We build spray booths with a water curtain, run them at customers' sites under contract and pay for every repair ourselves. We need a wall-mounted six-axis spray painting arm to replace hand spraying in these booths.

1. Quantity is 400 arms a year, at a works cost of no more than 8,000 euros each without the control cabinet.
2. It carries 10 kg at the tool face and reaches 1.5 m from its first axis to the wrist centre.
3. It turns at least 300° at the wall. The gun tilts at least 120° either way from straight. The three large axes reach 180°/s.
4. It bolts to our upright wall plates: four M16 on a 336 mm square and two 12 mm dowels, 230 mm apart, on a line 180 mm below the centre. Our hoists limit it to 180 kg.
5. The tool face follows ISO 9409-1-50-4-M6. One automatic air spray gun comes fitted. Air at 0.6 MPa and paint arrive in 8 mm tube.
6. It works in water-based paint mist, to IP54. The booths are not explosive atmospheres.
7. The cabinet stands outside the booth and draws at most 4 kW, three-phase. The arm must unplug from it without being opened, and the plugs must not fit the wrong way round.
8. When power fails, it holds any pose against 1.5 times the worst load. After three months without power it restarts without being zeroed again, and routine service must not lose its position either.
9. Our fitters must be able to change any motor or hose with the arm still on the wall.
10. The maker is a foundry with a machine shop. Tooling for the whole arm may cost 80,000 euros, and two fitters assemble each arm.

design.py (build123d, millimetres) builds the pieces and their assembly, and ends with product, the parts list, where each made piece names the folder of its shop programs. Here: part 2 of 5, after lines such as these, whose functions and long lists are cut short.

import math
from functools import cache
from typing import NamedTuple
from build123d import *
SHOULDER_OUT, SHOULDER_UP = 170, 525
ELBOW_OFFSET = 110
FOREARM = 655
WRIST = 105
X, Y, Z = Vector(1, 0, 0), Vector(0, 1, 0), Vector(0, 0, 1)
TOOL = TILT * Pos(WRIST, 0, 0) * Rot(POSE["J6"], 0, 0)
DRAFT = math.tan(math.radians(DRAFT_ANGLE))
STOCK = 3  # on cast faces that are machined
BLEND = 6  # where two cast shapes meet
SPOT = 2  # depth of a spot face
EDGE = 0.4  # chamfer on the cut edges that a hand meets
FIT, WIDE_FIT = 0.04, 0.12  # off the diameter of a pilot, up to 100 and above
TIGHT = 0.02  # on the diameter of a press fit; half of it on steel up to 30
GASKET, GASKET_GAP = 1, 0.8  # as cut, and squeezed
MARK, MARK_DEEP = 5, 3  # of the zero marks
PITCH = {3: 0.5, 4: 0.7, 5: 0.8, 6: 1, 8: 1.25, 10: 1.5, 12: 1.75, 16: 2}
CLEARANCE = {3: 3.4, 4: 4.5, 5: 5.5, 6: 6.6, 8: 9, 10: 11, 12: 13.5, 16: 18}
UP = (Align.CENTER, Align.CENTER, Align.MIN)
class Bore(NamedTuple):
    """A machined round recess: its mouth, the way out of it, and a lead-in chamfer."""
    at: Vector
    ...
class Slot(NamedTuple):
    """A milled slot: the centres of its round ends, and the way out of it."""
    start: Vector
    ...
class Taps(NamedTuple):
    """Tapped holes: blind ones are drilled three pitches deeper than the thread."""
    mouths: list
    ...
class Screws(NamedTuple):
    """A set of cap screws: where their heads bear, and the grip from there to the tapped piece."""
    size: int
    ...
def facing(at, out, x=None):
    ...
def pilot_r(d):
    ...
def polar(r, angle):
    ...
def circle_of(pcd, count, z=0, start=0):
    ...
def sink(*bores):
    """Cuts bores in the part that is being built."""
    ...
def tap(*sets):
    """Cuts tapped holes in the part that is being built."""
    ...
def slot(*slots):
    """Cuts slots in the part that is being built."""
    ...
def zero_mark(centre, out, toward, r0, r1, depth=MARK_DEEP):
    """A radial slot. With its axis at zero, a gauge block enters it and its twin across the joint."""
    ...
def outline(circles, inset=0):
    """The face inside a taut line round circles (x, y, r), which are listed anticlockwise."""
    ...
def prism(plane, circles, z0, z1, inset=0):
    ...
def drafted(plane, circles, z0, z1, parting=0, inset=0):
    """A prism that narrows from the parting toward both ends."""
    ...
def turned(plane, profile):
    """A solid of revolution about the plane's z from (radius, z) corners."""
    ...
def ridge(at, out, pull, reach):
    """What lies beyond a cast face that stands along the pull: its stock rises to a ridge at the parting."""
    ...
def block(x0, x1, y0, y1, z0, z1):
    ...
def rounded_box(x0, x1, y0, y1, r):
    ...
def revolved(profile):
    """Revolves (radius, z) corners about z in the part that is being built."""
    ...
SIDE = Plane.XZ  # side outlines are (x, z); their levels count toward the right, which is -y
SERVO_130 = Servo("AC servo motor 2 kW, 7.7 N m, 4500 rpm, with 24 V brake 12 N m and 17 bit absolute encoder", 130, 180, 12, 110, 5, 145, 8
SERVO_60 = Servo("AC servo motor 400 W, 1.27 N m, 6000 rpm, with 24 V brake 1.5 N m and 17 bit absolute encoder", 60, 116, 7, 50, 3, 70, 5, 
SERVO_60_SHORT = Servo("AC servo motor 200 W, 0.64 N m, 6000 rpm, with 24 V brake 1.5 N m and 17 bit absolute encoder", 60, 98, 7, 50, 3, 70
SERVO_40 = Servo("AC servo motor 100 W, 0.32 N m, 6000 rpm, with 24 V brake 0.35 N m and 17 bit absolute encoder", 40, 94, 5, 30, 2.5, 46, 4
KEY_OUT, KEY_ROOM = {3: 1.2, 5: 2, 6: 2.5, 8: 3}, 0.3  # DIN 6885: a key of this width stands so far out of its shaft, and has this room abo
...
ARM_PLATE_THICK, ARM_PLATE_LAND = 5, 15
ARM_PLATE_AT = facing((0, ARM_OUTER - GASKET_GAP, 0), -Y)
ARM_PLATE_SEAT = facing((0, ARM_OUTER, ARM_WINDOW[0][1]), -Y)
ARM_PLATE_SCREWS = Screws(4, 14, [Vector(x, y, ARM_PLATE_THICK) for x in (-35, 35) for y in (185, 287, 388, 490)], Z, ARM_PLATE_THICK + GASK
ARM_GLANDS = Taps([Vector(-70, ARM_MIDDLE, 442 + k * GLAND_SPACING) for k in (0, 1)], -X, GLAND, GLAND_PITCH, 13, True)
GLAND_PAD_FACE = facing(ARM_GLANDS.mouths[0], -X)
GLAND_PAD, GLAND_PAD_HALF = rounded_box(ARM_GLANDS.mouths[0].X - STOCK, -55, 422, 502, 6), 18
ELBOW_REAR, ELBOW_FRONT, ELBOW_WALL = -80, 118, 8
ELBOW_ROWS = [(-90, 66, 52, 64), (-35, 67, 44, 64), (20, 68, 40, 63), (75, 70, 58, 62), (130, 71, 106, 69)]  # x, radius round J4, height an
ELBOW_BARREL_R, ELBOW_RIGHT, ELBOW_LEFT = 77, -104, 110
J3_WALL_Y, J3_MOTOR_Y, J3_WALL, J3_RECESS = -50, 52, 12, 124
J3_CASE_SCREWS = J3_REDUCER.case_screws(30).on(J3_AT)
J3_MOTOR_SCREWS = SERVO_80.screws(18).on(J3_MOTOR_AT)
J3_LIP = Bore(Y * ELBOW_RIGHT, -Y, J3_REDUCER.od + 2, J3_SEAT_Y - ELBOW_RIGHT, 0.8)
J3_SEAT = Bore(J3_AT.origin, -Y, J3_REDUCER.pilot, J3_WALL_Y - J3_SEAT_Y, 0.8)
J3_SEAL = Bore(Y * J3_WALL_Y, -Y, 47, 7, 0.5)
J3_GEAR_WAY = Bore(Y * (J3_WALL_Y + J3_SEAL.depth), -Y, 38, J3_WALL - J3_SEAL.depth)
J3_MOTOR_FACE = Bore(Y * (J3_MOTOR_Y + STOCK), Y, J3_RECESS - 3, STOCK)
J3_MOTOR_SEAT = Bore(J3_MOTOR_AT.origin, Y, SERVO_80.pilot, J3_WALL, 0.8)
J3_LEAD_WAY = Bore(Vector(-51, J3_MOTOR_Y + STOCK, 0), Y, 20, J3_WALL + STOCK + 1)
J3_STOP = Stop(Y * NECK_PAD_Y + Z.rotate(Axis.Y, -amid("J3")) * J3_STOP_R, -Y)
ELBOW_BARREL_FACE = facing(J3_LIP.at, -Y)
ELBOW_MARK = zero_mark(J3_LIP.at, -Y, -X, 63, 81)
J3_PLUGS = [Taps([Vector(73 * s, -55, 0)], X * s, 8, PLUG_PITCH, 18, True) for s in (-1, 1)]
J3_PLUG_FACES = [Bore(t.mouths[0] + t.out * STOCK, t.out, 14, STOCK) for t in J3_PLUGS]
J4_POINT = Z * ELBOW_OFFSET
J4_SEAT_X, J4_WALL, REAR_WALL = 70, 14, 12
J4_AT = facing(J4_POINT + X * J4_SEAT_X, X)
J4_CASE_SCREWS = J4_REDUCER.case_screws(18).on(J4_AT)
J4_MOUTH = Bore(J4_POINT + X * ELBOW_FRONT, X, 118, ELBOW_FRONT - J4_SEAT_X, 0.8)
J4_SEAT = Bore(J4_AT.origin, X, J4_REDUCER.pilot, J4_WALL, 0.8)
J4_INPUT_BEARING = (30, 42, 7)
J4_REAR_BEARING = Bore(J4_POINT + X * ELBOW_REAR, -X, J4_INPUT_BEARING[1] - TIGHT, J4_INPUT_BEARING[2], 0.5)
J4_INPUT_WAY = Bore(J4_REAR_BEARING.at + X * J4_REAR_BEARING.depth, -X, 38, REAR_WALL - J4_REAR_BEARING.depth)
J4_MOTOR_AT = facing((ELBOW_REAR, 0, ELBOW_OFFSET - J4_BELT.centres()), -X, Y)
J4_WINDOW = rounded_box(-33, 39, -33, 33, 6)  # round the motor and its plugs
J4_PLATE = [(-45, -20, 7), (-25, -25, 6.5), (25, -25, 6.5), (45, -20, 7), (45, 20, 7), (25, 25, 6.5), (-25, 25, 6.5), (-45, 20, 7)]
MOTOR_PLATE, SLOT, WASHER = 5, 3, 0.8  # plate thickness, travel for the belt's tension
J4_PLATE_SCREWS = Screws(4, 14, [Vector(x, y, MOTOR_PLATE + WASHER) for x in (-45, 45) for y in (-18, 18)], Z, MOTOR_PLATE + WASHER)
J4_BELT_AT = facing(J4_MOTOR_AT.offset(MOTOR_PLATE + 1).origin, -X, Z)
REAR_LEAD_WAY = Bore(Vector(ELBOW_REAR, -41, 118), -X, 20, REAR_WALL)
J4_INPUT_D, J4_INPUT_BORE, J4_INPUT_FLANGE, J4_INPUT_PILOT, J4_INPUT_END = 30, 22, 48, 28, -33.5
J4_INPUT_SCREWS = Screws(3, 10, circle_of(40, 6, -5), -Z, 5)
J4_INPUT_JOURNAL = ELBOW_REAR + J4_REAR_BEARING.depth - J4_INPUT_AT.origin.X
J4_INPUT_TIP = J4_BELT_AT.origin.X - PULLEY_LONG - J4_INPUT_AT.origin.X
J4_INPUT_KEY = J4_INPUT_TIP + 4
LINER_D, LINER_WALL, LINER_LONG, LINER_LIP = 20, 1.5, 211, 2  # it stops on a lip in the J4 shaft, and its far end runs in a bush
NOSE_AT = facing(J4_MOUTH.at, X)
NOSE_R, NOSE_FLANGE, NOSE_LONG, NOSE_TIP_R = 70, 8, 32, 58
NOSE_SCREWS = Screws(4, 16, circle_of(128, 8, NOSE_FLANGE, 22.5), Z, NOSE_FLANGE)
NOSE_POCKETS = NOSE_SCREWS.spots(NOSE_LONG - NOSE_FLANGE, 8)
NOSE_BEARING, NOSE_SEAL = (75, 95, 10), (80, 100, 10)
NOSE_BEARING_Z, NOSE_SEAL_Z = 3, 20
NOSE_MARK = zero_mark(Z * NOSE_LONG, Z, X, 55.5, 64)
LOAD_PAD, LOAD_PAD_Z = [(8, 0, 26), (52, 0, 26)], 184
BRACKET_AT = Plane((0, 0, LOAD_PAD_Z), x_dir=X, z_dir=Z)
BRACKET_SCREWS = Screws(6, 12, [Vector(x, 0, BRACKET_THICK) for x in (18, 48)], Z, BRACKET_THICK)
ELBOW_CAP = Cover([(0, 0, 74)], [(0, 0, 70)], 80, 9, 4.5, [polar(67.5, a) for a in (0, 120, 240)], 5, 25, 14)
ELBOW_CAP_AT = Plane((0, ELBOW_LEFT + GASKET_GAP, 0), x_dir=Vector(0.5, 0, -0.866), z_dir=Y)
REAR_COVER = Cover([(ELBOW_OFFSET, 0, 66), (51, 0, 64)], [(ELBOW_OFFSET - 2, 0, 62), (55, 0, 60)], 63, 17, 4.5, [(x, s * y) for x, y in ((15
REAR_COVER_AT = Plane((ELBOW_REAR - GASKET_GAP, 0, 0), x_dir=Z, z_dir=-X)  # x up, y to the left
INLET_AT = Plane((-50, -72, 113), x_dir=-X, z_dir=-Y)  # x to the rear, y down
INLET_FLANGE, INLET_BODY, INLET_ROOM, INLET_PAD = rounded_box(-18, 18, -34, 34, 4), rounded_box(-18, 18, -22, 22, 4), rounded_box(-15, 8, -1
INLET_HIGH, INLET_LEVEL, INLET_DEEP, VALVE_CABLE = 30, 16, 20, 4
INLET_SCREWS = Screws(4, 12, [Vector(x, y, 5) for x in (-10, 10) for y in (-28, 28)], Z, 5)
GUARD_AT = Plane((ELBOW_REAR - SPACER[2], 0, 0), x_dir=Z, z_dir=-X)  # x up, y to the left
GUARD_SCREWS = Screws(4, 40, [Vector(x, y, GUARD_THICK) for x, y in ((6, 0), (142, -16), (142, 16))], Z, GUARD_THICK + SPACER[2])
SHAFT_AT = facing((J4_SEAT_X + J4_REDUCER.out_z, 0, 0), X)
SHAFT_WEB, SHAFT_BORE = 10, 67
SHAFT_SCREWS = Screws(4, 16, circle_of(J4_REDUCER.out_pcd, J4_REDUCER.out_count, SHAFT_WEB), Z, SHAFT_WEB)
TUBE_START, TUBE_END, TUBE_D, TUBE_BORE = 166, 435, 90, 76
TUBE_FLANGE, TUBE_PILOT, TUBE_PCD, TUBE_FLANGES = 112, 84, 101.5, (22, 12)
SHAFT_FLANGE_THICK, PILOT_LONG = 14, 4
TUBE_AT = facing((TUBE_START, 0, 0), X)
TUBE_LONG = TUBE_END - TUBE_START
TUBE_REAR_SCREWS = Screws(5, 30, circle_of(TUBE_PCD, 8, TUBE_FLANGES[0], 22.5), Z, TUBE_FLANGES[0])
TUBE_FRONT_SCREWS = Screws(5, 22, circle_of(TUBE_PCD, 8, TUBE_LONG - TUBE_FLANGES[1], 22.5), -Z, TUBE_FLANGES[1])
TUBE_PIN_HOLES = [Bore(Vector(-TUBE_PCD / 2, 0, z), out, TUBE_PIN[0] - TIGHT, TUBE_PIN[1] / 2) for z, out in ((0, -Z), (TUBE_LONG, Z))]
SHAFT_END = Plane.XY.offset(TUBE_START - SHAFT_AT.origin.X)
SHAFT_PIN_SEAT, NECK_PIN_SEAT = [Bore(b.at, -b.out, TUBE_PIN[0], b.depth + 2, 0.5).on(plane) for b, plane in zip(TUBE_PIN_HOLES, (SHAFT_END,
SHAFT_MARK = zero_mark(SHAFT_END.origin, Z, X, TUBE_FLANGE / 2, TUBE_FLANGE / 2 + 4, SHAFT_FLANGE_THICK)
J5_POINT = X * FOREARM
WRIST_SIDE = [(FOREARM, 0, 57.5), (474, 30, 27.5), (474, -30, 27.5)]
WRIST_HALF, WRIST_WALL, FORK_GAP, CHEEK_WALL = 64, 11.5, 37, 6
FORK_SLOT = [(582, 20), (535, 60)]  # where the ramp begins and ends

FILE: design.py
NECK_SEAT = Bore(X * TUBE_END, -X, TUBE_PILOT, PILOT_LONG + 1, 0.8)
J5_SEAT_Y, J5_MOTOR_Y, LEDGE = 50, 56, 35.5
J5_AT = facing(J5_POINT + Y * (J5_SEAT_Y + J5_REDUCER.flange), -Y)
J5_CASE_SCREWS = J5_REDUCER.case_screws(16, from_behind=True).on(J5_AT)
J5_FACE = Bore(J5_POINT + Y * WRIST_HALF, Y, J5_REDUCER.od + 2, WRIST_HALF - J5_SEAT_Y)
J5_SEAT = Bore(J5_POINT + Y * J5_SEAT_Y, Y, J5_REDUCER.front, J5_SEAT_Y - FORK_GAP, 0.8)
CHEEK_BEARING = (60, 78, 10)
CHEEK_SEAL, CHEEK_RIM, CHEEK_RELIEF = (70, CHEEK_BEARING[1], 5), 2, 0.5  # its lip looks into the fork and keeps paint and water from the bearing and the motors
CHEEK_DEEP = CHEEK_SEAL[2] + CHEEK_RELIEF + CHEEK_BEARING[2]
CHEEK_Y = -FORK_GAP - CHEEK_RIM - CHEEK_DEEP
CHEEK_FACE = Bore(J5_POINT - Y * WRIST_HALF, -Y, J5_FACE.d, WRIST_HALF + CHEEK_Y)
CHEEK_SEAT = Bore(J5_POINT + Y * CHEEK_Y, -Y, CHEEK_BEARING[1] - TIGHT, CHEEK_DEEP, 0.5)
CHEEK_WAY = Bore(CHEEK_SEAT.at + Y * CHEEK_SEAT.depth, -Y, 73, CHEEK_RIM)
CHEEK_MARK = Bore(J5_POINT + Vector(0, -46, WRIST_SIDE[0][2]), Z, MARK, 7)  # with J5 at zero a two-pin gauge enters this and the tilting body's
J5_MOTOR_AT = facing((FOREARM - J5_BELT.centres(), J5_MOTOR_Y, 0), Y, -X)
J6_MOTOR_Y, J6_MOTOR_DROP = CHEEK_Y + MOTOR_PLATE, 14
J6_MOTOR_AT = facing((FOREARM - math.sqrt(J6_BELT.centres() ** 2 - J6_MOTOR_DROP ** 2), J6_MOTOR_Y, -J6_MOTOR_DROP), -Y, Z)
J5_PLATE = [(-24, -39.5, 6), (24, -39.5, 6), (50, -12, 6), (50, 12, 6), (24, 39.5, 6), (-24, 39.5, 6)]  # its tail carries the wrist's backup cell
WRIST_CELL, WRIST_CELL_X, WRIST_CELL_TIES = (14.5, 25), 40, (-7, 7)  # diameter and length; x and the ties' y on the plate
WRIST_CELL_TIE = [(MOTOR_PLATE + WRIST_CELL[0] / 2, WRIST_CELL_X, WRIST_CELL[0] / 2), (1, WRIST_CELL_X + WRIST_CELL[0] / 2 - 1, 1), (1, WRIST_CELL_X - WRIST_CELL[0] / 2 + 1, 1)]
J5_PLATE_SCREWS = Screws(4, 12, [Vector(x, y, MOTOR_PLATE + WASHER) for x in (-18, 18) for y in (-40.5, 40.5)], Z, MOTOR_PLATE + WASHER)
J6_PLATE = [(-25.5, -18, 6), (53.5, -18, 6), (53.5, -1, 6), (16.3, 16.3, 4), (-16.3, 16.3, 4), (-25.5, -1, 6)]
J6_PLATE_SCREWS = Screws(4, 12, [Vector(x, y, MOTOR_PLATE + WASHER) for x, y in ((-26, -11), (54, -11))], Z, MOTOR_PLATE + WASHER)
J5_BELT_AT = facing(J5_MOTOR_AT.offset(MOTOR_PLATE + 1).origin, Y, X)
J6_BELT_AT = facing(Vector(J6_MOTOR_AT.origin.X, CHEEK_Y, -J6_MOTOR_DROP), -Y, Vector(FOREARM - J6_MOTOR_AT.origin.X, 0, J6_MOTOR_DROP))
J4_MOUNT = Mount(SERVO_60, J4_PLATE, J4_PLATE_SCREWS, Y, J4_MOTOR_AT, J4_BELT, J4_BELT_AT)
J5_MOUNT = Mount(SERVO_60_SHORT, J5_PLATE, J5_PLATE_SCREWS, X, J5_MOTOR_AT, J5_BELT, J5_BELT_AT)
J6_MOUNT = Mount(SERVO_40, J6_PLATE, J6_PLATE_SCREWS, Y, J6_MOTOR_AT, J6_BELT, J6_BELT_AT)
WRIST_COVER = Cover([(0, 0, 55.5), (-181, 30, 25.5), (-181, -30, 25.5)], [(0, 0, 54.5), (-181, 30, 24.5), (-181, -30, 24.5)], 22.5, 8, 4,
                    [(x, s * y) for x, y in ((-165, 49.5), (-70, 49.5), (30, 40)) for s in (-1, 1)], 4, 14, 6)
WRIST_COVER_SLOPE = Plane((-135, 0, WRIST_COVER.height), z_dir=(-0.16, 0, 1))
WRIST_COVERS_AT = [facing(J5_POINT + Y * s * (WRIST_HALF + GASKET_GAP), Y * s) for s in (1, -1)]

TILT_R, TILT_HALF, TILT_NOSE, TILT_TAIL, TILT_BLEND = 48, 35, 66, -60, 12
TILT_NOSE_R, TILT_NOSE_LONG = 34, 18
TILT_ROOM = Bore(-Y * TILT_HALF, -Y, 45, 61, 0.5)
J5_OUT_AT = facing(Y * J5_AT.origin.Y, -Y)
J5_OUT_SCREWS = J5_REDUCER.out_screws(16, 2 * TILT_HALF - TILT_ROOM.depth).on(J5_OUT_AT)
TILT_PILOT = Bore(Y * TILT_HALF, Y, J5_REDUCER.spigot, 2 * TILT_HALF - TILT_ROOM.depth, 0.5)
J6_WELL = Bore(X * TILT_NOSE, X, J6_REDUCER.od + 1, 13, 0.5)
J6_AT = facing(J6_WELL.at - X * J6_WELL.depth, X)
J6_CASE_SCREWS = J6_REDUCER.case_screws(40).on(J6_AT)
J6_SEAT = Bore(J6_AT.origin, X, J6_REDUCER.pilot, J6_REDUCER.pilot_long + 1, 0.5)
J6_GEAR_WAY = Bore(J6_AT.origin - X * J6_SEAT.depth, X, 38, J6_AT.origin.X - J6_SEAT.depth - 10)
TAIL_PLUG = Taps([X * TILT_TAIL], -X, 8, PLUG_PITCH, 11)  # the mitre gears run in 25 g of grease
TAIL_WAY = Bore(X * TILT_TAIL, -X, TAIL_PLUG.size - PLUG_PITCH, 1 - TILT_TAIL - TILT_ROOM.d / 2)
TILT_MARK = Bore(Vector(0, -26, TILT_R), Z, MARK, 6)
TILT_NOSE_MARK = zero_mark(X * TILT_NOSE, X, Z, TILT_NOSE_R + 1, TILT_NOSE_R + 5, 6)
TRUNNION_AT = facing(TILT_ROOM.at, -Y)
TRUNNION_LONG, TRUNNION_NOSE, TRUNNION_BORE = -CHEEK_Y - TILT_HALF, 9, 16
TRUNNION_SCREWS = Screws(3, 25, circle_of(51.5, 6, TRUNNION_LONG, 30), Z, TRUNNION_LONG)
SMALL_BEARING, CROSS_SEAL = (10, 19, 5), (10, TRUNNION_BORE, 4)
BEVEL_MODULE, BEVEL_TEETH, BEVEL_FACE, BEVEL_HUB = 1.5, 20, 6, 24
BEVEL_BACK, SHAFT_TIP = TILT_HALF - TRUNNION_NOSE, 12.5  # from the wrist centre
CROSS_SHAFT_LONG = -CHEEK_Y + PULLEY_LONG - SHAFT_TIP
CROSS_BEARINGS = (BEVEL_BACK, -CHEEK_Y - SMALL_BEARING[2])
CROSS_KEYS = (2, -CHEEK_Y - SHAFT_TIP + 4)

# tool flange to ISO 9409-1-50-4-M6
TOOL_AT = facing((0, 0, 0), X)
FLANGE_D, FLANGE_PCD, FLANGE_THICK, FLANGE_NECK = 63, 50, 10, 42
FLANGE_LONG = WRIST - J6_AT.origin.X - J6_REDUCER.out_z
FLANGE_MARK = zero_mark(Vector(), Z, X, FLANGE_D / 2 + 1, FLANGE_D / 2 + 5, FLANGE_THICK)
FLANGE_RECESS = Bore(Vector(), Z, 31.5, 10, 0.5)
FLANGE_SCREWS = Screws(4, 14, circle_of(J6_REDUCER.out_pcd, J6_REDUCER.out_count, -FLANGE_RECESS.depth), Z, FLANGE_LONG - FLANGE_RECESS.depth)
DOWEL_LONG = 14
FLANGE_DOWEL = Bore(Vector(*polar(FLANGE_PCD / 2, 45)), Z, 6, FLANGE_THICK)

# ---------------------------------------------------------------- gun and its holder
HOLDER = TOOL * TOOL_AT.location
GUN_PLATE, GUN_PLATE_THICK, GUN_PLATE_CORNER = FLANGE_D, 10, 14  # its corners clear the fork at the ends of J5
GUN_PLATE_SCREWS = Screws(6, 18, circle_of(FLANGE_PCD, 4, GUN_PLATE_THICK), Z, GUN_PLATE_THICK)
GUN_PLATE_PILOT = FLANGE_RECESS.d - WIDE_FIT  # loose enough to go in beside the dowel
PLATE_DOWEL = Bore(FLANGE_DOWEL.at, -Z, FLANGE_DOWEL.d - TIGHT, GUN_PLATE_THICK)
POST, POST_LONG, POST_SLIT, POST_SLIT_END = 34, 98, 2, 62
POST_SCREWS = Screws(5, 20, [Vector(x, 0, 2) for x in (-8, 8)], -Z, GUN_PLATE_THICK - 2)
POST_POCKETS = POST_SCREWS.spots(POST_SCREWS.seats[0].Z + PILOT_LONG)
ROD_D, ROD_BEND, ROD_LONG, ROD_SIDE, ROD_TAIL, ROD_ANGLE = 12, 18, 118, 40, 22, 40
ROD_Z = GUN_PLATE_THICK + POST_LONG - 22
POST_BORE = Bore(Vector(0, POST / 2, ROD_Z), Y, ROD_D + FIT / 2, POST)
POST_CLAMP = Screws(6, 30, [Vector(POST / 2, 0, ROD_Z + 13)], X, POST / 2 + POST_SLIT / 2)
TRIGGER_AT = Plane((-POST / 2, 0, 60), x_dir=Z, z_dir=-X)
TRIGGER_THICK = 24
TRIGGER_SCREWS = Screws(4, 30, [Vector(x, 0, TRIGGER_THICK) for x in (-14, 14)], Z, TRIGGER_THICK)
TRIGGER_PORTS = [(-7, -36), (7, -36), (-13, -24.5), (0, -24.5), (13, -24.5)]  # main air and pilot in; needle, atomising and fan air out
ROD_AT = Plane((0, 0, ROD_Z), x_dir=Vector(*polar(1, 90 + ROD_ANGLE)).rotate(Axis.X, 90), z_dir=Y)
GUN_AT = Plane(ROD_AT.from_local_coords((ROD_LONG, 0, -ROD_SIDE)), x_dir=Y.cross(ROD_AT.x_dir), z_dir=ROD_AT.x_dir)  # on the rod's end
GUN_AXIS, GUN_HALF, GUN_LUG, GUN_TIP = -27, 18, 34, 68
GUN_AIR_PORTS, GUN_PAINT_PORT = [(y, 17) for y in (-12, 0, 12)], 37  # (y, z) and z, on the lug's side
GUN_SET_SCREW = Taps([Vector(14, 0, -GUN_LUG / 2)], X, 6, PITCH[6], 8, True)


# ================================================================ castings: each has an outer body and a room, both as cast
def blend(part, radius, pick):
    """Rounds the edges of the part in hand whose middles pick() accepts."""
    fillet([e for e in part.edges() if pick(e @ 0.5)], radius)


def merge(part, solid, radius, pick):
    """Adds a solid to the part in hand, and rounds the corners between the two that pick() accepts."""
    before = part.part
    add(solid)
    fillet([e for e in new_edges(before, solid, combined=part.part) if pick(e @ 0.5)], radius)


def break_edges(part, *seats):
    """Chamfers the outline of the milled face on each plane, nearest its origin, except where a wall rises from it."""
    edges = []
    for plane in seats:
        faces = [f for f in part.faces().filter_by(GeomType.PLANE) if f.normal_at().dot(plane.z_dir) > 0.999 and abs(plane.to_local_coords(f.center()).Z) < 0.01]
        rim = min(faces, key=lambda f: f.distance_to(plane.origin)).outer_wire()
        edges += [e for e in rim.edges() if not part.part.is_inside(e @ 0.5 + plane.z_dir * EDGE, 0.01)]
    chamfer(edges, EDGE)


@cache
def base_body():
    with BuildPart() as body:
        add(drafted(Plane.XY, rounded_box(-FOOT / 2, FOOT / 2, -FOOT / 2, FOOT / 2, 32), -STOCK, FOOT_THICK, -STOCK))
        fillet(body.faces().sort_by(Axis.Z)[-1].edges(), 3)
        top = BASE_HIGH + STOCK
        revolved([(0, 0), (BASE_R + 8, 0), (BASE_R + 8, FOOT_THICK - 1), (BASE_R + 2.5, FOOT_THICK + 2), (BASE_R, FOOT_THICK + 8), (BASE_R - (top - 30) * DRAFT, top), (0, top)])
        with BuildPart(mode=Mode.PRIVATE) as box:
            add(drafted(Plane.XY, rounded_box(BOX_END - 5.9, -90, -BOX_HALF - 4, BOX_HALF + 4, 8), -STOCK, BOX_HIGH, -STOCK))
            fillet(box.faces().sort_by(Axis.Z)[-1].edges(), 3)
        merge(body, box.part, BLEND, lambda p: p.Z > 2 * FOOT_THICK)
        stop = J1_STOP.at
        add(drafted(Plane.XY, [(stop.X, 0, STOP_BOSS), (-160, 0, STOP_BOSS)], BOX_HIGH - 5, stop.Z + STOCK, BOX_HIGH - 5))
    return body.part


@cache
def base_room():
    inner = lambda z: BASE_R - BASE_WALL - (z - 30) * DRAFT
    with BuildPart() as room:
        revolved([(0, -STOCK), (inner(0) - 12, -STOCK), (inner(0) - 12, 14), (inner(30), 30), (inner(DECK_UNDER), DECK_UNDER - 5), (inner(DECK_UNDER) - 5, DECK_UNDER), (DECK_BORE.d / 2 - STOCK, DECK_UNDER),
                  (DECK_BORE.d / 2 - STOCK, DECK_SEAT + STOCK), (DECK_PAD, DECK_SEAT + STOCK), (DECK_PAD + 10, DECK_TOP), (inner(DECK_TOP) - 5, DECK_TOP), (inner(DECK_TOP), DECK_TOP + 5),
                  (inner(BASE_HIGH), BASE_HIGH + STOCK), (0, BASE_HIGH + STOCK)])
        with BuildSketch(Plane.XY.offset(DECK_UNDER)):  # ribs under the deck
            with PolarLocations(135, 6, 30):
                Rectangle(84, 9)
        extrude(amount=RIB_UNDER - DECK_UNDER, mode=Mode.SUBTRACT)
        end = Plane((BOX_END, 0, 0), x_dir=Z, z_dir=-X)
        with BuildPart():  # the box, its window, and the way for the harness under the deck
            add(prism(end, rounded_box(BASE_WALL, BOX_HIGH - BASE_WALL, BASE_WALL - BOX_HALF, BOX_HALF - BASE_WALL, 8), -175, -16))
            Cylinder(BASE_R - 1, BOX_HIGH, align=UP, mode=Mode.SUBTRACT)
        add([prism(end, BOX_WINDOW, -17, 10), prism(end, rounded_box(BASE_WALL + 4, DECK_UNDER - 14, -55, 55, 12), -165, -100)])
        pads = [prism(Plane.XY, pad, CLAMP_Z[1] - STOCK, DECK_UNDER) for pad in CLAMP_PADS]
        stop_boss = Solid.make_cylinder(16, BOX_HIGH - J1_STOP_UNDER, Plane((J1_STOP.at.X, 0, J1_STOP_UNDER)))
        add([*pads, stop_boss, Solid.make_cylinder(EARTH_BOSS / 2, EARTH_BOSS_HIGH, Plane(EARTH_FACE[0].at))], mode=Mode.SUBTRACT)
    return room.part


def make_base():
    with BuildPart() as base:
        add(base_body())
        add(base_room(), mode=Mode.SUBTRACT)
        add(block(BOX_END, FOOT, -FOOT, FOOT, 0, BASE_HIGH), mode=Mode.INTERSECT)
        break_edges(base, FOOT_FACE, BOX_FACE, BASE_RIM)
        add([prism(Plane.XY, pad, RIB_UNDER - 1, CLAMP_Z[1], -CLAMP_CUTTER) for pad in CLAMP_PADS], mode=Mode.SUBTRACT)
        sink(DECK_FACE, DECK_BORE, FOOT_RECESS, J1_STOP.face(), J1_STOP.socket(), J1_REDUCER.pin_seat(J1_AT))
        break_edges(base, J1_STOP_SEAT)
        slot(BASE_MARK)
        sink(*J1_OUT_SCREWS.spots(SPOT), *J1_OUT_SCREWS.holes(), *FOOT_SPOTS, *WALL_BOLTS.holes(), *FOOT_DOWELS, *EARTH_FACE)
        tap(J1_STOP_TAP, DECK_HOLES, EARTH_SCREW.taps(), CLAMP_SCREWS.taps(), PANEL_SCREWS.on(PANEL_AT).taps(), FOOT_COVER_SCREWS.on(FOOT_COVER_AT).taps())
    return base.part


def cap_outline():
    """The shoulder cap's rim as a side outline of the turret."""
    return [(SHOULDER_OUT + y, SHOULDER_UP + x, r) for x, y, r in SHOULDER_CAP.low]


@cache
def turret_body():
    hub_face = J1_AT.origin.Z
    with BuildPart() as body:
        revolved([(0, hub_face - 10), (HUB_R, hub_face - 10), (HUB_R, RING_UNDER - 14), (HUB_R + 7, RING_UNDER - 6), *RING_STEP, (RING_R, RING_UNDER), (RING_R, FLOOR_Z - 6), (RING_R - 3, FLOOR_Z - 3), (120, FLOOR_Z + 5), (0, FLOOR_Z + 5)])
        add(ridge(Z * hub_face, -Z, Y, HUB_R + 2), mode=Mode.SUBTRACT)
        with BuildPart(mode=Mode.PRIVATE) as drum:  # under the hood
            add(prism(Plane.XY, DRUM_PLAN, FLOOR_Z - 10, DRUM_TOP + 10))
            add(ridge(Z * DRUM_TOP, Z, Y, 140), mode=Mode.SUBTRACT)
        merge(body, drum.part, BLEND, lambda p: p.X > -120 and p.Z > FLOOR_Z - 4)
        with BuildPart() as neck:
            add(drafted(SIDE, NECK_SIDE, -NECK_LEFT, -NECK_RIGHT))
            blend(neck, 10, lambda p: abs(p.Y - NECK_RIGHT) < 0.01)
        add(drafted(SIDE, [(SHOULDER_OUT, SHOULDER_UP, BARREL_R)], -NECK_LEFT + 2, STOCK - BARREL_RIGHT))
        add(drafted(SIDE, cap_outline(), -BARREL_LEFT - STOCK, -NECK_LEFT + 6, -NECK_LEFT + 6, -0.3))
        add(drafted(SIDE, NECK_PAD, 80, STOCK - NECK_PAD_Y, 80))
        add(drafted(SIDE, MANIFOLD_PAD, 130, STOCK - MANIFOLD_AT.origin.Y, 130))
        add([drafted(SIDE, LUG, -LUG_HALF, LUG_HALF), drafted(SIDE, LUG_ROOT, -LUG_ROOT_HALF, LUG_ROOT_HALF)])
        add([drafted(SIDE, [(*HOIST, HOIST_BOSS)], s * HOIST_ROOT, s * (HOIST_FACE + STOCK), s * HOIST_ROOT) for s in (1, -1)])
    return body.part


@cache
def turret_room():
    with BuildPart() as room:
        with BuildPart():  # drum, and its mouth under the hood
            add(prism(Plane.XY, DRUM_PLAN, FLOOR_Z + 2, DRUM_TOP - DRUM_FLANGE, DRUM_WALL))
            add(prism(Plane.XY, HOOD.low, FLOOR_Z + 20, DRUM_TOP + 12, DRUM_MOUTH))
            add([Solid.make_cylinder(10, 40, Plane((x, y, DRUM_TOP - DRUM_FLANGE))) for x, y in HOOD.points], mode=Mode.SUBTRACT)
            add([prism(SIDE, HOIST_RIB, s * HOIST_INNER, s * HOIST_FACE) for s in (1, -1)], mode=Mode.SUBTRACT)
            add(block(*NECK_ROOT, -RING_R, RING_R, FLOOR_Z, DRUM_TOP), mode=Mode.SUBTRACT)
            add(prism(Plane.YZ, NECK_WAY, *NECK_ROOT))
        with BuildPart():  # neck
            add(prism(SIDE, NECK_SIDE, NECK_WALL - NECK_LEFT, -NECK_RIGHT - NECK_WALL, NECK_WALL + 2))
            add(prism(SIDE, [(SHOULDER_OUT, SHOULDER_UP, BARREL_R - 8)], -100, 120), mode=Mode.SUBTRACT)
            add(prism(SIDE, [(J2_STOP.at.X, J2_STOP.at.Z, 19), (88, 445, 16)], 50, 100), mode=Mode.SUBTRACT)
            add(prism(SIDE, J2_COLLAR, -J2_SEAT_Y - NECK_WALL, -BARREL_RIGHT), mode=Mode.SUBTRACT)
            add([block(0, 200, -100, 100, 200, FLOOR_Z + 6), Solid.make_cylinder(9, 23, facing(SHOULDER_CAP.screws().on(SHOULDER_CAP_AT).taps().mouths[-1], -Y))], mode=Mode.SUBTRACT)
        add(prism(SIDE, NECK_WINDOW, -BARREL_LEFT - STOCK, -50))
        right, seat = BARREL_RIGHT - STOCK - J2_SEAT_Y, J2_SEAT_Y
        add(turned(facing(J2_AT.origin, Y), [(0, right), (J2_LIP.d / 2 - STOCK, right), (J2_LIP.d / 2 - STOCK, -STOCK), (J2_SEAT.d / 2 - STOCK, -STOCK), (J2_SEAT.d / 2 - STOCK, 30),
                                             (86, 38), (86, J2_WALL_Y - seat - 4), (82, J2_WALL_Y - seat), (J2_GEAR_WAY.d / 2 - STOCK, J2_WALL_Y - seat), (J2_GEAR_WAY.d / 2 - STOCK, J2_MOTOR_Y + STOCK - seat),
                                             (J2_RECESS / 2, J2_MOTOR_Y + STOCK - seat), (J2_RECESS / 2, BARREL_LEFT + STOCK - seat), (0, BARREL_LEFT + STOCK - seat)]))
        hub_face, r = J1_AT.origin.Z, J1_SEAT.d / 2 - STOCK
        revolved([(0, hub_face - 8), (r, hub_face - 8), (r, GEAR_ROOM_TOP - 6), (r - 6, GEAR_ROOM_TOP), (SLEEVE_WAY.d / 2 - STOCK, GEAR_ROOM_TOP), (SLEEVE_WAY.d / 2 - STOCK, FLOOR_Z + 3), (0, FLOOR_Z + 3)])
    return room.part

def make_turret():
    with BuildPart() as turret:
        add(turret_body())
        add(turret_room(), mode=Mode.SUBTRACT)
        split(bisect_by=Plane.XY.offset(J1_AT.origin.Z), keep=Keep.TOP)
        add([block(-200, HOOD_SEAT_END, -150, 150, DRUM_TOP, DRUM_TOP + 10), prism(Plane.XY, J1_MOTOR_PAD, FLOOR_Z, FLOOR_Z + 4),
             prism(SIDE, cap_outline(), -BARREL_LEFT - 5, -BARREL_LEFT, -3), prism(SIDE, [(SHOULDER_OUT, SHOULDER_UP, BARREL_R + 2)], -BARREL_RIGHT, 5 - BARREL_RIGHT),
             prism(SIDE, NECK_PAD, -NECK_PAD_Y, 5 - NECK_PAD_Y), prism(SIDE, MANIFOLD_PAD, -MANIFOLD_AT.origin.Y, 5 - MANIFOLD_AT.origin.Y)], mode=Mode.SUBTRACT)
        break_edges(turret, HOOD_SEAT, CAP_SEAT, BARREL_FACE, NECK_PAD_FACE, MANIFOLD_AT, J1_AT)
        sink(J1_SEAT, J1_MOTOR_SEAT, J1_MOTOR_SEAL, PINION_WELL, SLEEVE_SEAL, SLEEVE_WAY, J2_LIP, J2_SEAT, J2_MOTOR_FACE, J2_MOTOR_SEAT, J2_SEAL, J2_GEAR_WAY)
        sink(CENTRE_SEAT, CENTRE_RELIEF, J2_STOP.socket(), *HOIST_FACES, *RING_SCREWS.spots(RING_SPOT))
        rim = HOIST_BOSS - (HOIST_FACE - HOIST_ROOT) * DRAFT
        add([turned(face, [(rim - EDGE, 0), (rim + EDGE, 0), (rim + EDGE, -2 * EDGE)]) for face in HOIST_SEATS], mode=Mode.SUBTRACT)
        slot(RING_MARK, BARREL_MARK)
        tap(J1_CASE_SCREWS.taps(), J1_MOTOR_SCREWS.taps(), J1_PLUGS, HOOD.screws().on(HOOD_AT).taps(DRUM_FLANGE), J2_CASE_SCREWS.taps(), J2_MOTOR_SCREWS.taps(), J2_PLUGS,
            SHOULDER_CAP.screws().on(SHOULDER_CAP_AT).taps(), J2_STOP.screw().taps(), TURRET_GLANDS, MANIFOLD_SCREWS.on(MANIFOLD_AT).taps(13), FRAME_SCREWS.taps(), RING_TAPS, *HOIST_TAPS)
    return turret.part


def arm_beam(inset=0):
    """The upper arm between its hubs: a ten-sided section with round corners, widest at the parting."""
    sections = []
    for z, half in ARM_ROWS:
        r, w, t = 12, half - 12, ARM_HALF - 12
        side = [(w - ARM_CHAMFER + 5, -t), (w - 1, ARM_CHAMFER - 5 - t), (w, 0), (w - 1, t - ARM_CHAMFER + 5), (w - ARM_CHAMFER + 5, t)]
        circles = [(x, ARM_MIDDLE + y, r) for x, y in side] + [(-x, ARM_MIDDLE - y, r) for x, y in side]
        sections.append((Plane.XY.offset(z) * outline(circles, inset)).outer_wire())
    return Solid.make_loft(sections)


@cache
def upper_arm_body():
    inner, outer = ARM_INNER + STOCK - ARM_MIDDLE, ARM_OUTER - STOCK - ARM_MIDDLE
    with BuildPart() as body:
        add(arm_beam())
        for hub in (SHOULDER_HUB, ELBOW_HUB):
            add(turned(facing((0, ARM_MIDDLE, hub.z), Y), [(0, outer), (hub.r - 5, outer), (hub.r - 1, outer + 7), (hub.r, 0), (hub.r - inner * DRAFT, inner), (0, inner)]))
        add(drafted(SIDE, ARM_WINDOW, -ARM_MIDDLE + ARM_HALF - 3, STOCK - ARM_OUTER, -ARM_MIDDLE + ARM_HALF - 3, -1))
        add(drafted(SIDE, GLAND_PAD, -ARM_MIDDLE - GLAND_PAD_HALF, -ARM_MIDDLE + GLAND_PAD_HALF, -ARM_MIDDLE))
        pads = [drafted(SIDE, pad, -PAD_INNER, -PAD_OUTER, -ARM_MIDDLE) for pad in (J2_PAD, J3_PAD)]
        add(pads + [pad.mirror(Plane.YZ) for pad in pads])
    return body.part


@cache
def upper_arm_room():
    with BuildPart() as room:
        add(arm_beam(ARM_WALL))
        add([prism(SIDE, [(0, hub.z, hub.r - 7)], 90, 200) for hub in (SHOULDER_HUB, ELBOW_HUB)], mode=Mode.SUBTRACT)
        add(prism(SIDE, ARM_WINDOW, -ARM_MIDDLE + ARM_HALF - 14, 200, -2), mode=Mode.SUBTRACT)
        add(prism(SIDE, ARM_WINDOW, -ARM_MIDDLE, STOCK - ARM_OUTER, ARM_PLATE_LAND))
        for hub in (SHOULDER_HUB, ELBOW_HUB):
            recess, pilot = hub.bores()
            floor, outer, inner = hub.floor().at.Y, ARM_OUTER - STOCK, ARM_INNER + STOCK
            add(turned(facing((0, 0, hub.z), Y), [(0, outer), (hub.pocket(), outer), (hub.pocket(), floor - 5), (hub.pocket() - 5, floor), (pilot.d / 2 - STOCK, floor), (pilot.d / 2 - STOCK, pilot.at.Y + STOCK),
                                                  (recess.d / 2 - STOCK, pilot.at.Y + STOCK), (recess.d / 2 - STOCK, inner), (0, inner)]))
    return room.part


def make_upper_arm():
    with BuildPart() as arm:
        add(upper_arm_body())
        add(upper_arm_room(), mode=Mode.SUBTRACT)
        add(block(-200, 200, ARM_OUTER, ARM_INNER, -200, 900), mode=Mode.INTERSECT)
        add(block(-80, ARM_GLANDS.mouths[0].X, -200, -100, 417, 507), mode=Mode.SUBTRACT)
        break_edges(arm, SHOULDER_HUB.rim(), ELBOW_HUB.rim(), ARM_PLATE_SEAT)
        chamfer(arm.edges().filter_by(Axis.Z).filter_by(lambda e: GLAND_PAD_FACE.contains(e.center(), 0.01) and e.length > GLAND_SPACING and abs(e.center().Y - ARM_MIDDLE) > GLAND / 2), EDGE)
        for hub in (SHOULDER_HUB, ELBOW_HUB):
            sink(*hub.bores(), hub.floor(), *hub.screws.holes(), hub.reducer.pin_seat(hub.at))
            slot(hub.zero_mark())
            tap(hub.lid_screws().on(hub.lid_at()).taps())
        tap(ARM_PLATE_SCREWS.on(ARM_PLATE_AT).taps(), ARM_GLANDS)
    return arm.part


def elbow_shell(inset=0):
    """The elbow round J4: round on top, with a belly that runs down into the J3 barrel."""
    return Solid.make_loft([(Plane((x, 0, 0), x_dir=Z, z_dir=X) * outline([(ELBOW_OFFSET, 0, r), (z, 0, belly)], inset)).outer_wire() for x, r, z, belly in ELBOW_ROWS])


@cache
def elbow_housing_body():
    stop = J3_STOP.at
    with BuildPart() as body:
        add(elbow_shell())
        merge(body, drafted(SIDE, [(0, 0, ELBOW_BARREL_R)], -ELBOW_LEFT - STOCK, STOCK - ELBOW_RIGHT), BLEND, lambda p: True)
        add([ridge(X * ELBOW_REAR, -X, Y, 72), ridge(X * ELBOW_FRONT, X, Y, 72)], mode=Mode.SUBTRACT)
        add(drafted(SIDE, [(stop.X, stop.Z, STOP_BOSS), (52, 40, 15)], 20, STOCK - NECK_PAD_Y, 20))
        add(drafted(SIDE, rounded_box(LOAD_PAD[0][0] - 14, LOAD_PAD[1][0] + 14, 160, LOAD_PAD_Z + STOCK, 6), -24, 24))
        add(drafted(INLET_AT, INLET_PAD, -26, STOCK, -26))
    return body.part


@cache
def elbow_housing_room():
    with BuildPart() as room:
        add(elbow_shell(ELBOW_WALL))
        add(block(ELBOW_REAR + REAR_WALL, 96, -99, 99, -99, LOAD_PAD_Z - 16), mode=Mode.INTERSECT)
        add(prism(SIDE, [(0, 0, ELBOW_BARREL_R - 11)], -J3_MOTOR_Y + J3_WALL, -J3_WALL_Y - J3_WALL))
        add([prism(SIDE, [(0, 0, ELBOW_BARREL_R - 8)], -J3_WALL_Y - J3_WALL, 99), prism(SIDE, [(0, 0, ELBOW_BARREL_R - 8)], -99, -J3_MOTOR_Y + J3_WALL),
             Solid.make_cylinder(J4_MOUTH.d / 2 + 7, 60, J4_AT.offset(-J4_WALL))], mode=Mode.SUBTRACT)
        right, left, motor = ELBOW_RIGHT - STOCK, ELBOW_LEFT + STOCK, J3_MOTOR_Y + STOCK
        add(turned(facing((0, 0, 0), Y), [(0, right), (J3_LIP.d / 2 - STOCK, right), (J3_LIP.d / 2 - STOCK, J3_SEAT_Y - STOCK), (J3_SEAT.d / 2 - STOCK, J3_SEAT_Y - STOCK), (J3_SEAT.d / 2 - STOCK, J3_WALL_Y - STOCK),
                                          (J3_GEAR_WAY.d / 2 - STOCK, J3_WALL_Y - STOCK), (J3_GEAR_WAY.d / 2 - STOCK, 0), (J3_MOTOR_SEAT.d / 2 - STOCK, 0), (J3_MOTOR_SEAT.d / 2 - STOCK, motor),
                                          (J3_RECESS / 2, motor), (J3_RECESS / 2, left), (0, left)]))
        rear, front = ELBOW_REAR - 5, ELBOW_FRONT + 5
        add(turned(facing(J4_POINT, X), [(0, rear), (J4_INPUT_WAY.d / 2 - STOCK, rear), (J4_INPUT_WAY.d / 2 - STOCK, 20), (J4_SEAT.d / 2 - STOCK, 20), (J4_SEAT.d / 2 - STOCK, J4_SEAT_X + STOCK),
                                         (J4_MOUTH.d / 2 - STOCK, J4_SEAT_X + STOCK), (J4_MOUTH.d / 2 - STOCK, front), (0, front)]))
        add(prism(J4_MOTOR_AT, J4_WINDOW, -REAR_WALL - 5, 5))
        add([Solid.make_cylinder(8, 10, Plane(p + X * REAR_WALL, z_dir=X)) for p in REAR_COVER.screws().on(REAR_COVER_AT).taps().mouths], mode=Mode.SUBTRACT)
    return room.part


def make_elbow_housing():
    with BuildPart() as housing:
        add(elbow_housing_body())
        add(elbow_housing_room(), mode=Mode.SUBTRACT)
        add(block(ELBOW_REAR, ELBOW_FRONT, ELBOW_RIGHT, ELBOW_LEFT, -100, LOAD_PAD_Z), mode=Mode.INTERSECT)
        add([prism(INLET_AT, INLET_PAD, 0, STOCK + 1, -1), prism(INLET_AT, INLET_ROOM, -INLET_DEEP, 0)], mode=Mode.SUBTRACT)
        break_edges(housing, ELBOW_BARREL_FACE, NOSE_AT, BRACKET_AT, INLET_AT)
        sink(J3_STOP.face(), J3_STOP.socket(), *J3_PLUG_FACES)
        slot(ELBOW_MARK)
        sink(J3_LIP, J3_SEAT, J3_SEAL, J3_GEAR_WAY, J3_MOTOR_FACE, J3_MOTOR_SEAT, J3_LEAD_WAY, J4_MOUTH, J4_SEAT, J4_REAR_BEARING, J4_INPUT_WAY, REAR_LEAD_WAY)
        tap(J3_CASE_SCREWS.taps(), J3_MOTOR_SCREWS.taps(J3_WALL), ELBOW_CAP.screws().on(ELBOW_CAP_AT).taps(), J3_STOP.screw().taps(), *J3_PLUGS, J4_CASE_SCREWS.taps(J4_WALL), NOSE_SCREWS.on(NOSE_AT).taps(),
            J4_PLATE_SCREWS.on(J4_MOTOR_AT).taps(REAR_WALL), REAR_COVER.screws().on(REAR_COVER_AT).taps(), BRACKET_SCREWS.on(BRACKET_AT).taps(), INLET_SCREWS.on(INLET_AT).taps(), GUARD_SCREWS.on(GUARD_AT).taps(REAR_WALL))
    return housing.part


@cache
def wrist_housing_body():
    with BuildPart() as body:
        add(drafted(SIDE, WRIST_SIDE, -WRIST_HALF - STOCK, WRIST_HALF + STOCK))
        add(turned(facing(X * TUBE_END, X), [(0, -8), (TUBE_FLANGE / 2, -8), (TUBE_FLANGE / 2, 10), (TUBE_FLANGE / 2 - 3, 18), (TUBE_FLANGE / 2 - 3, 36), (0, 36)]))
        add(ridge(X * TUBE_END, -X, Y, 58), mode=Mode.SUBTRACT)
    return body.part


def fork_slot(grown=0):
    """The gap of the fork, with a ramp above and below for the tool flange to swing into."""
    (x, z), (ramp_x, ramp_z), shift = *FORK_SLOT, grown * 0.45
    half = [(x - grown, z - shift), (ramp_x - grown, ramp_z - shift), (ramp_x - grown, 80), (730, 80)]
    face = Face(Wire.make_polygon([(u, -FORK_GAP - grown, v) for u, v in half + [(u, -v) for u, v in half[::-1]]]))
    return Solid.extrude(face.fillet_2d(12 - grown, [v for v in face.vertices() if abs(v.Z) < 40]), Y * 2 * (FORK_GAP + grown))


@cache
def wrist_housing_room():
    j5, j6 = J5_MOTOR_AT.origin.X, J6_MOTOR_AT.origin.X
    with BuildPart() as room:
        add(prism(SIDE, WRIST_SIDE, -WRIST_HALF - STOCK, WRIST_HALF + STOCK, WRIST_WALL))
        add(fork_slot(CHEEK_WALL), mode=Mode.SUBTRACT)
        for s in (-1, 1):  # ledges for the motor plates
            low, high = sorted((s * LEDGE, s * 60))
            add([block(j5 - 28, j5 + 34, J5_MOTOR_Y - 14, J5_MOTOR_Y + 2, low, high), block(j6 - 5, j6 + 24, J6_MOTOR_Y - 2, J6_MOTOR_Y + 14, low, high)], mode=Mode.SUBTRACT)
        add([prism(SIDE, [(FOREARM, 0, 50)], -J5_SEAT_Y - STOCK, -CHEEK_Y + STOCK)], mode=Mode.SUBTRACT)
        add([Solid.make_cylinder(6.5, 22, Plane(p + at.z_dir * STOCK, z_dir=-at.z_dir)) for at in WRIST_COVERS_AT for p in WRIST_COVER.screws().on(at).taps().mouths], mode=Mode.SUBTRACT)
        add(prism(SIDE, [(FOREARM, 0, J5_SEAT.d / 2 - STOCK)], -60, 60))
        add(Solid.make_cylinder(TUBE_BORE / 2 - 4, 40, facing(X * (TUBE_END - 5), X)))
        add(fork_slot())
    return room.part


def plate_seats():
    """Where the ledges of the wrist housing are milled for the two motor plates: the outlines for J5 and J6."""
    j5, j6 = J5_MOTOR_AT.origin.X, J6_MOTOR_AT.origin.X
    return rounded_box(j5 - 36, j5 + 42, -46, 46, 6), rounded_box(j6 - 13, j6 + 32, -46, 46, 6)


def make_wrist_housing():
    with BuildPart() as housing:
        add(wrist_housing_body())
        add(wrist_housing_room(), mode=Mode.SUBTRACT)
        add(block(TUBE_END, 800, -WRIST_HALF, WRIST_HALF, -99, 99), mode=Mode.INTERSECT)
        left, right = plate_seats()
        add([prism(SIDE, left, -WRIST_HALF, -J5_MOTOR_Y), prism(SIDE, right, -J6_MOTOR_Y, WRIST_HALF)], mode=Mode.SUBTRACT)
        sink(NECK_SEAT, J5_FACE, J5_SEAT, CHEEK_FACE, CHEEK_SEAT, CHEEK_WAY, CHEEK_MARK, NECK_PIN_SEAT)
        tap(TUBE_FRONT_SCREWS.on(TUBE_AT).taps(), J5_CASE_SCREWS.taps(), J5_PLATE_SCREWS.on(J5_MOTOR_AT).taps(), J6_PLATE_SCREWS.on(J6_MOTOR_AT).taps(), *[WRIST_COVER.screws().on(at).taps() for at in WRIST_COVERS_AT])
    return housing.part


@cache
def forearm_tube_body():
    r, rim, (rear, front) = TUBE_D / 2, TUBE_FLANGE / 2 + 2, TUBE_FLANGES
    with BuildPart() as body:
        revolved([(0, -12), (rim, -12), (rim, rear + 1.5), (r, rear + 2.5), (r, TUBE_LONG - front - 2.5), (rim, TUBE_LONG - front - 1.5), (rim, TUBE_LONG + 12), (0, TUBE_LONG + 12)])
        add([ridge(Z * -PILOT_LONG, -Z, Y, 60), ridge(Z * (TUBE_LONG + PILOT_LONG), Z, Y, 60)], mode=Mode.SUBTRACT)
    return body.part


def forearm_tube_profile():
    r, rim, pilot, (rear, front), end = TUBE_D / 2, TUBE_FLANGE / 2, pilot_r(TUBE_PILOT), TUBE_FLANGES, TUBE_LONG
    return [(TUBE_BORE / 2, -PILOT_LONG), (pilot - 0.5, -PILOT_LONG), (pilot, 0.5 - PILOT_LONG), (pilot, 0), (rim - 0.5, 0), (rim, 0.5), (rim, rear - EDGE), (rim - EDGE, rear), (r, rear),
            (r, end - front), (rim - EDGE, end - front), (rim, end - front + EDGE), (rim, end - 0.5), (rim - 0.5, end), (pilot, end), (pilot, end + PILOT_LONG - 0.5), (pilot - 0.5, end + PILOT_LONG), (TUBE_BORE / 2, end + PILOT_LONG)]


def make_forearm_tube():
    with BuildPart() as tube:
        revolved(forearm_tube_profile())
        sink(*TUBE_REAR_SCREWS.holes(), *TUBE_FRONT_SCREWS.holes(), *TUBE_PIN_HOLES)
    return tube.part


# ---------------------------------------------------------------- cast covers
def bevelled_shape(cover, roof, inset):
    """Walls that lean in, a broad bevel with soft edges, and a flat roof."""
    def sloped(drop, narrower):
        n = roof.z_dir
        lift = Matrix([[1, 0, 0, 0], [0, 1, 0, 0], [-n.X / n.Z, 0, 1, roof.origin.dot(n) / n.Z - drop], [0, 0, 0, 1]])
        return outline(cover.high, inset + narrower).outer_wire().transform_geometry(lift)
    bevel = cover.edge - 0.6 * inset
    steps = [(inset + bevel + 3, 0), (inset + bevel - 2, 2), (inset + 2, bevel - 8), (inset, bevel - 3)]
    return Solid.make_loft([(Plane.XY.offset(-STOCK) * outline(cover.low, inset)).outer_wire(), *[sloped(*step) for step in steps]], ruled=True)


def cover_shape(cover, inset):
    """The outside of a cover, or with an inset its inside."""
    if cover in (HOOD, SHOULDER_CAP):
        return bevelled_shape(cover, HOOD_ROOF if cover is HOOD else Plane.XY.offset(cover.height), inset)
    share = (cover.height + STOCK - inset) / (cover.height + STOCK)
    high = [tuple(a + (b - a) * share for a, b in zip(low, high)) for low, high in zip(cover.low, cover.high)]
    with BuildPart() as cup:
        loft([Plane.XY.offset(-STOCK) * outline(cover.low, inset), Plane.XY.offset(cover.height - inset) * outline(high, inset)], ruled=True)
        if cover is WRIST_COVER:
            split(bisect_by=WRIST_COVER_SLOPE.offset(-inset), keep=Keep.BOTTOM)
            blend(cup, 60, lambda p: abs(p.Y) < 1 and -150 < p.X < -120 and p.Z > 0)
        crown = [e for f in cup.faces() if f.normal_at().Z > 0.7 for e in f.edges()]
        fillet([e for e in crown if sum(e.is_same(other) for other in crown) == 1], cover.edge - inset)
    return cup.part


def cover_bosses(cover, r, z0, z1):
    """Upright bars at the screws that reach out through the wall."""
    middle = sum((Vector(x, y) for x, y, _ in cover.low), Vector()) / len(cover.low)
    rim, bars = outline(cover.low).outer_wire(), []
    for x, y in cover.points:
        out = Vector(x, y) + (rim.closest_points(Vector(x, y))[0] - Vector(x, y)).normalized() * 25
        bars.append(drafted(Plane.XY, [(x, y, r), (out.X, out.Y, r + 5)], z0, z1, z1, -(z1 - z0) * DRAFT))
    return bars


def cover_body(cover):
    with BuildPart() as body:
        add(cover_shape(cover, 0))
        add(cover_bosses(cover, cover.scallop(), cover.head + 1.6, cover.height + 5), mode=Mode.SUBTRACT)
        if cover.boss:  # its walls lean in, so the bosses stand out of them
            add([drafted(Plane.XY, [(x, y, cover.boss)], -STOCK, cover.head + 1.6, -STOCK) for x, y in cover.points])
    return body.part


def cover_room(cover):
    with BuildPart() as room:
        add(cover_shape(cover, cover.wall))
        add(cover_bosses(cover, cover.scallop() + cover.wall, -STOCK - 1, cover.height + 5), mode=Mode.SUBTRACT)
    return room.part


def cover_piece(cover):
    with BuildPart() as piece:
        add(cover_body(cover))
        add(cover_room(cover), mode=Mode.SUBTRACT)
        split(bisect_by=Plane.XY, keep=Keep.TOP)
        sink(*cover.seats(), *cover.screws().holes(cover.head))
    return piece.part


def make_turret_hood():
    return cover_piece(HOOD)


def make_shoulder_cap():
    return cover_piece(SHOULDER_CAP)


def make_elbow_cap():
    return cover_piece(ELBOW_CAP)


def make_wrist_cover():
    return cover_piece(WRIST_COVER)


def make_elbow_rear_cover():
    return cover_piece(REAR_COVER)


# ================================================================ turned pieces: (radius, z) corners
def j1_sleeve_profile():
    r, bore, rim, pilot = SLEEVE_D / 2, SLEEVE_BORE / 2, SLEEVE_FLANGE / 2, pilot_r(J1_REDUCER.bore)
    return [(bore + 2, -SLEEVE_FLANGE_THICK), (rim, -SLEEVE_FLANGE_THICK), (rim, 0), (pilot, 0), (pilot, SLEEVE_PILOT - 2), (pilot - 0.7, SLEEVE_PILOT), (r, SLEEVE_PILOT), (r, SLEEVE_LONG - SEAL_LEAD[1]),
            (r - SEAL_LEAD[0], SLEEVE_LONG), (bore + 0.6, SLEEVE_LONG), (bore, SLEEVE_LONG - 1.5), (bore, 2 - SLEEVE_FLANGE_THICK)]


def make_j1_cable_sleeve():
    with BuildPart() as sleeve:
        revolved(j1_sleeve_profile())
        sink(*SLEEVE_SCREWS.holes())
    return sleeve.part


def spur_outline(teeth, turn=0):
    """Involute teeth of the J1 stage, the first one on +x."""
    pitch_r = J1_MODULE * teeth / 2
    base_r, root_r, tip_r = pitch_r * math.cos(math.radians(20)), pitch_r - 1.25 * J1_MODULE, pitch_r + J1_MODULE
    involute = lambda r: math.tan(a := math.acos(min(1, base_r / r))) - a
    half = lambda r: math.degrees((math.pi * J1_MODULE - BACKLASH) / 4 / pitch_r + involute(pitch_r) - involute(r))
    edges = []
    for k in range(teeth):
        at = lambda r, side, k=k: polar(r, turn + 360 * k / teeth + side * half(r))
        edges += [Edge.make_three_point_arc(at(root_r, -1), at(pitch_r, -1), at(tip_r, -1)), Edge.make_line(at(tip_r, -1), at(tip_r, 1)),
                  Edge.make_three_point_arc(at(tip_r, 1), at(pitch_r, 1), at(root_r, 1)), Edge.make_line(at(root_r, 1), at(root_r, -1, k + 1))]
    return Face(Wire(edges))


def j1_pinion_profile():
    tip, bore, teeth_z = J1_MODULE * (J1_PINION_TEETH + 2) / 2, (SERVO_130.shaft + FIT / 2) / 2, PINION_LONG - PINION_WIDE
    journal, neck_z, cup, floor = PINION_SEAL[0] / 2, PINION_JOURNAL + SEAL_LEAD[1], END_WASHER_D / 2, PINION_LONG - END_WASHER_SUNK
    return [(bore + 0.5, 0), (journal, 0), (journal, PINION_JOURNAL), (journal - SEAL_LEAD[0], neck_z), (PINION_NECK / 2, neck_z), (PINION_NECK / 2, teeth_z),
            (tip, teeth_z), (tip, PINION_LONG), (cup + 0.5, PINION_LONG), (cup, PINION_LONG - 1.2), (cup, floor), (bore, floor), (bore, 0.5)]


def keyway(shaft, key, z0, z1):
    return block(0, shaft / 2 + KEY_OUT[key] + KEY_ROOM, -key / 2, key / 2, z0, z1)


def key_seat(shaft, z):
    """For a parallel key that begins at z."""
    return Slot(Vector(shaft / 2, 0, z + KEY / 2), Vector(shaft / 2, 0, z + KEY_LONG - KEY / 2), X, KEY, KEY - KEY_OUT[KEY])


def make_j1_pinion():
    with BuildPart() as pinion:
        revolved(j1_pinion_profile())
        with BuildSketch(Plane.XY.offset(PINION_LONG)):
            Circle(SLEEVE_D)
            add(spur_outline(J1_PINION_TEETH), mode=Mode.SUBTRACT)
        extrude(amount=-PINION_WIDE, mode=Mode.SUBTRACT)
        add(keyway(SERVO_130.shaft, SERVO_130.key, 0, PINION_LONG), mode=Mode.SUBTRACT)
    return pinion.part


def end_washer_profile():
    r, hole, sunk, top = (END_WASHER_D - END_WASHER_PLAY) / 2, CLEARANCE[END_THREAD] / 2, 1.12 * END_THREAD, END_WASHER_THICK
    root, room, deep = END_WASHER_D / 2 - END_GROOVE_DEEP, SERVO_130.shaft / 2 + 0.2, END_WASHER_SUNK - 0.5
    return [(room, 0), (r - 0.4, 0), (r, 0.4), (r, END_GROOVE[0]), (root, END_GROOVE[0]), (root, END_GROOVE[1]), (r, END_GROOVE[1]), (r, top - 0.5), (r - 0.5, top),
            (sunk, top), (hole, top - sunk + hole), (hole, deep), (room, deep)]


def make_pinion_washer():
    with BuildPart() as washer:
        revolved(end_washer_profile())
    return washer.part

def limit_block_profile():
    hole, core, foot, top, spigot = 6.25, STOP_CORE / 2, STOP_FOOT / 2, STOP_LONG - STOP_WASHER[2], pilot_r(STOP_SPIGOT)
    return [(hole, -STOP_SPIGOT_LONG), (spigot - 0.8, -STOP_SPIGOT_LONG), (spigot, 0.8 - STOP_SPIGOT_LONG), (spigot, 0), (foot - 0.5, 0), (foot, 0.5),
            (foot, STOP_FOOT_HIGH), (core, STOP_FOOT_HIGH), (core, top - 1.5), (core - 0.6, top), (hole, top)]


def make_limit_block():
    with BuildPart() as limit:
        revolved(limit_block_profile())
    return limit.part


def j4_shaft_profile():
    spigot, journal, seal, rim = pilot_r(J4_REDUCER.spigot), (NOSE_BEARING[0] + TIGHT) / 2, NOSE_SEAL[0] / 2, TUBE_FLANGE / 2
    bearing_z, end, back = ELBOW_FRONT + NOSE_BEARING_Z - SHAFT_AT.origin.X, TUBE_START - SHAFT_AT.origin.X, J4_REDUCER.spigot_high + 0.5
    shoulder, flange, recess, liner = bearing_z + NOSE_BEARING[2], end - SHAFT_FLANGE_THICK, end - PILOT_LONG - 1, LINER_D / 2 + 0.05
    lip, lip_z = LINER_D / 2 - LINER_WALL, SHAFT_WEB - LINER_LIP
    return [(liner + 0.5, back), (spigot - 0.5, back), (spigot, back + 0.5), (spigot, 0), (journal - 0.3, 0), (journal - 0.3, bearing_z - 2), (journal, bearing_z - 1), (journal, shoulder), (seal - 0.7, shoulder), (seal, shoulder + 2),
            (seal, flange), (rim - 0.5, flange), (rim, flange + 0.5), (rim, end - 0.5), (rim - 0.5, end), (TUBE_PILOT / 2 + 0.5, end), (TUBE_PILOT / 2, end - 0.5), (TUBE_PILOT / 2, recess),
            (SHAFT_BORE / 2, recess), (SHAFT_BORE / 2, SHAFT_WEB), (lip, SHAFT_WEB), (lip, lip_z), (liner, lip_z), (liner, back + 0.5)]


def j4_shaft_taps():
    return TUBE_REAR_SCREWS.on(SHAFT_END).taps(SHAFT_FLANGE_THICK)


def make_j4_shaft():
    with BuildPart() as shaft:
        revolved(j4_shaft_profile())
        sink(*SHAFT_SCREWS.holes(), SHAFT_PIN_SEAT)
        slot(SHAFT_MARK)
        tap(j4_shaft_taps())
    return shaft.part


def bearing_cap_profile():
    pilot, seat, seal, shoulder = pilot_r(J4_MOUTH.d), (NOSE_BEARING[1] - TIGHT) / 2, NOSE_SEAL[1] / 2, NOSE_BEARING_Z + NOSE_BEARING[2]
    return [(seat + 0.5, -PILOT_LONG), (pilot - 0.5, -PILOT_LONG), (pilot, 0.5 - PILOT_LONG), (pilot, 0), (NOSE_R, 0), (NOSE_R, NOSE_FLANGE + 4), (NOSE_TIP_R, NOSE_LONG),
            (seal + 0.5, NOSE_LONG), (seal, NOSE_LONG - 1), (seal, NOSE_SEAL_Z), (seat - 2.5, NOSE_SEAL_Z), (seat - 2.5, shoulder), (seat, shoulder), (seat, 0.5 - PILOT_LONG)]


def make_j4_bearing_cap():
    with BuildPart() as cap:
        revolved(bearing_cap_profile())
        sink(*NOSE_POCKETS, *NOSE_SCREWS.holes())
        slot(NOSE_MARK)
    return cap.part


def j4_input_shaft_profile():
    r, bore, rim, pilot, web = pilot_r(J4_INPUT_D), J4_INPUT_BORE / 2, J4_INPUT_FLANGE / 2, pilot_r(J4_INPUT_PILOT), -J4_INPUT_SCREWS.grip
    journal, shoulder, start = (J4_INPUT_D + TIGHT / 2) / 2, J4_INPUT_D / 2 + 1.5, J4_INPUT_JOURNAL - J4_INPUT_BEARING[2]
    return [(bore, J4_INPUT_TIP), (r - 0.5, J4_INPUT_TIP), (r, J4_INPUT_TIP + 0.5), (r, start - 1), (journal, start), (journal, J4_INPUT_JOURNAL), (shoulder, J4_INPUT_JOURNAL), (shoulder, web), (rim, web), (rim, 0),
            (pilot, 0), (pilot, 2.5), (pilot - 0.5, 3), (bore, 3)]


def make_j4_input_shaft():
    with BuildPart() as shaft:
        revolved(j4_input_shaft_profile())
        sink(*J4_INPUT_SCREWS.holes())
        slot(key_seat(J4_INPUT_D, J4_INPUT_KEY))
    return shaft.part


def make_cable_liner():
    with BuildPart() as liner:
        with BuildSketch():
            Circle(LINER_D / 2)
            Circle(LINER_D / 2 - LINER_WALL, mode=Mode.SUBTRACT)
        extrude(amount=LINER_LONG)
    return liner.part
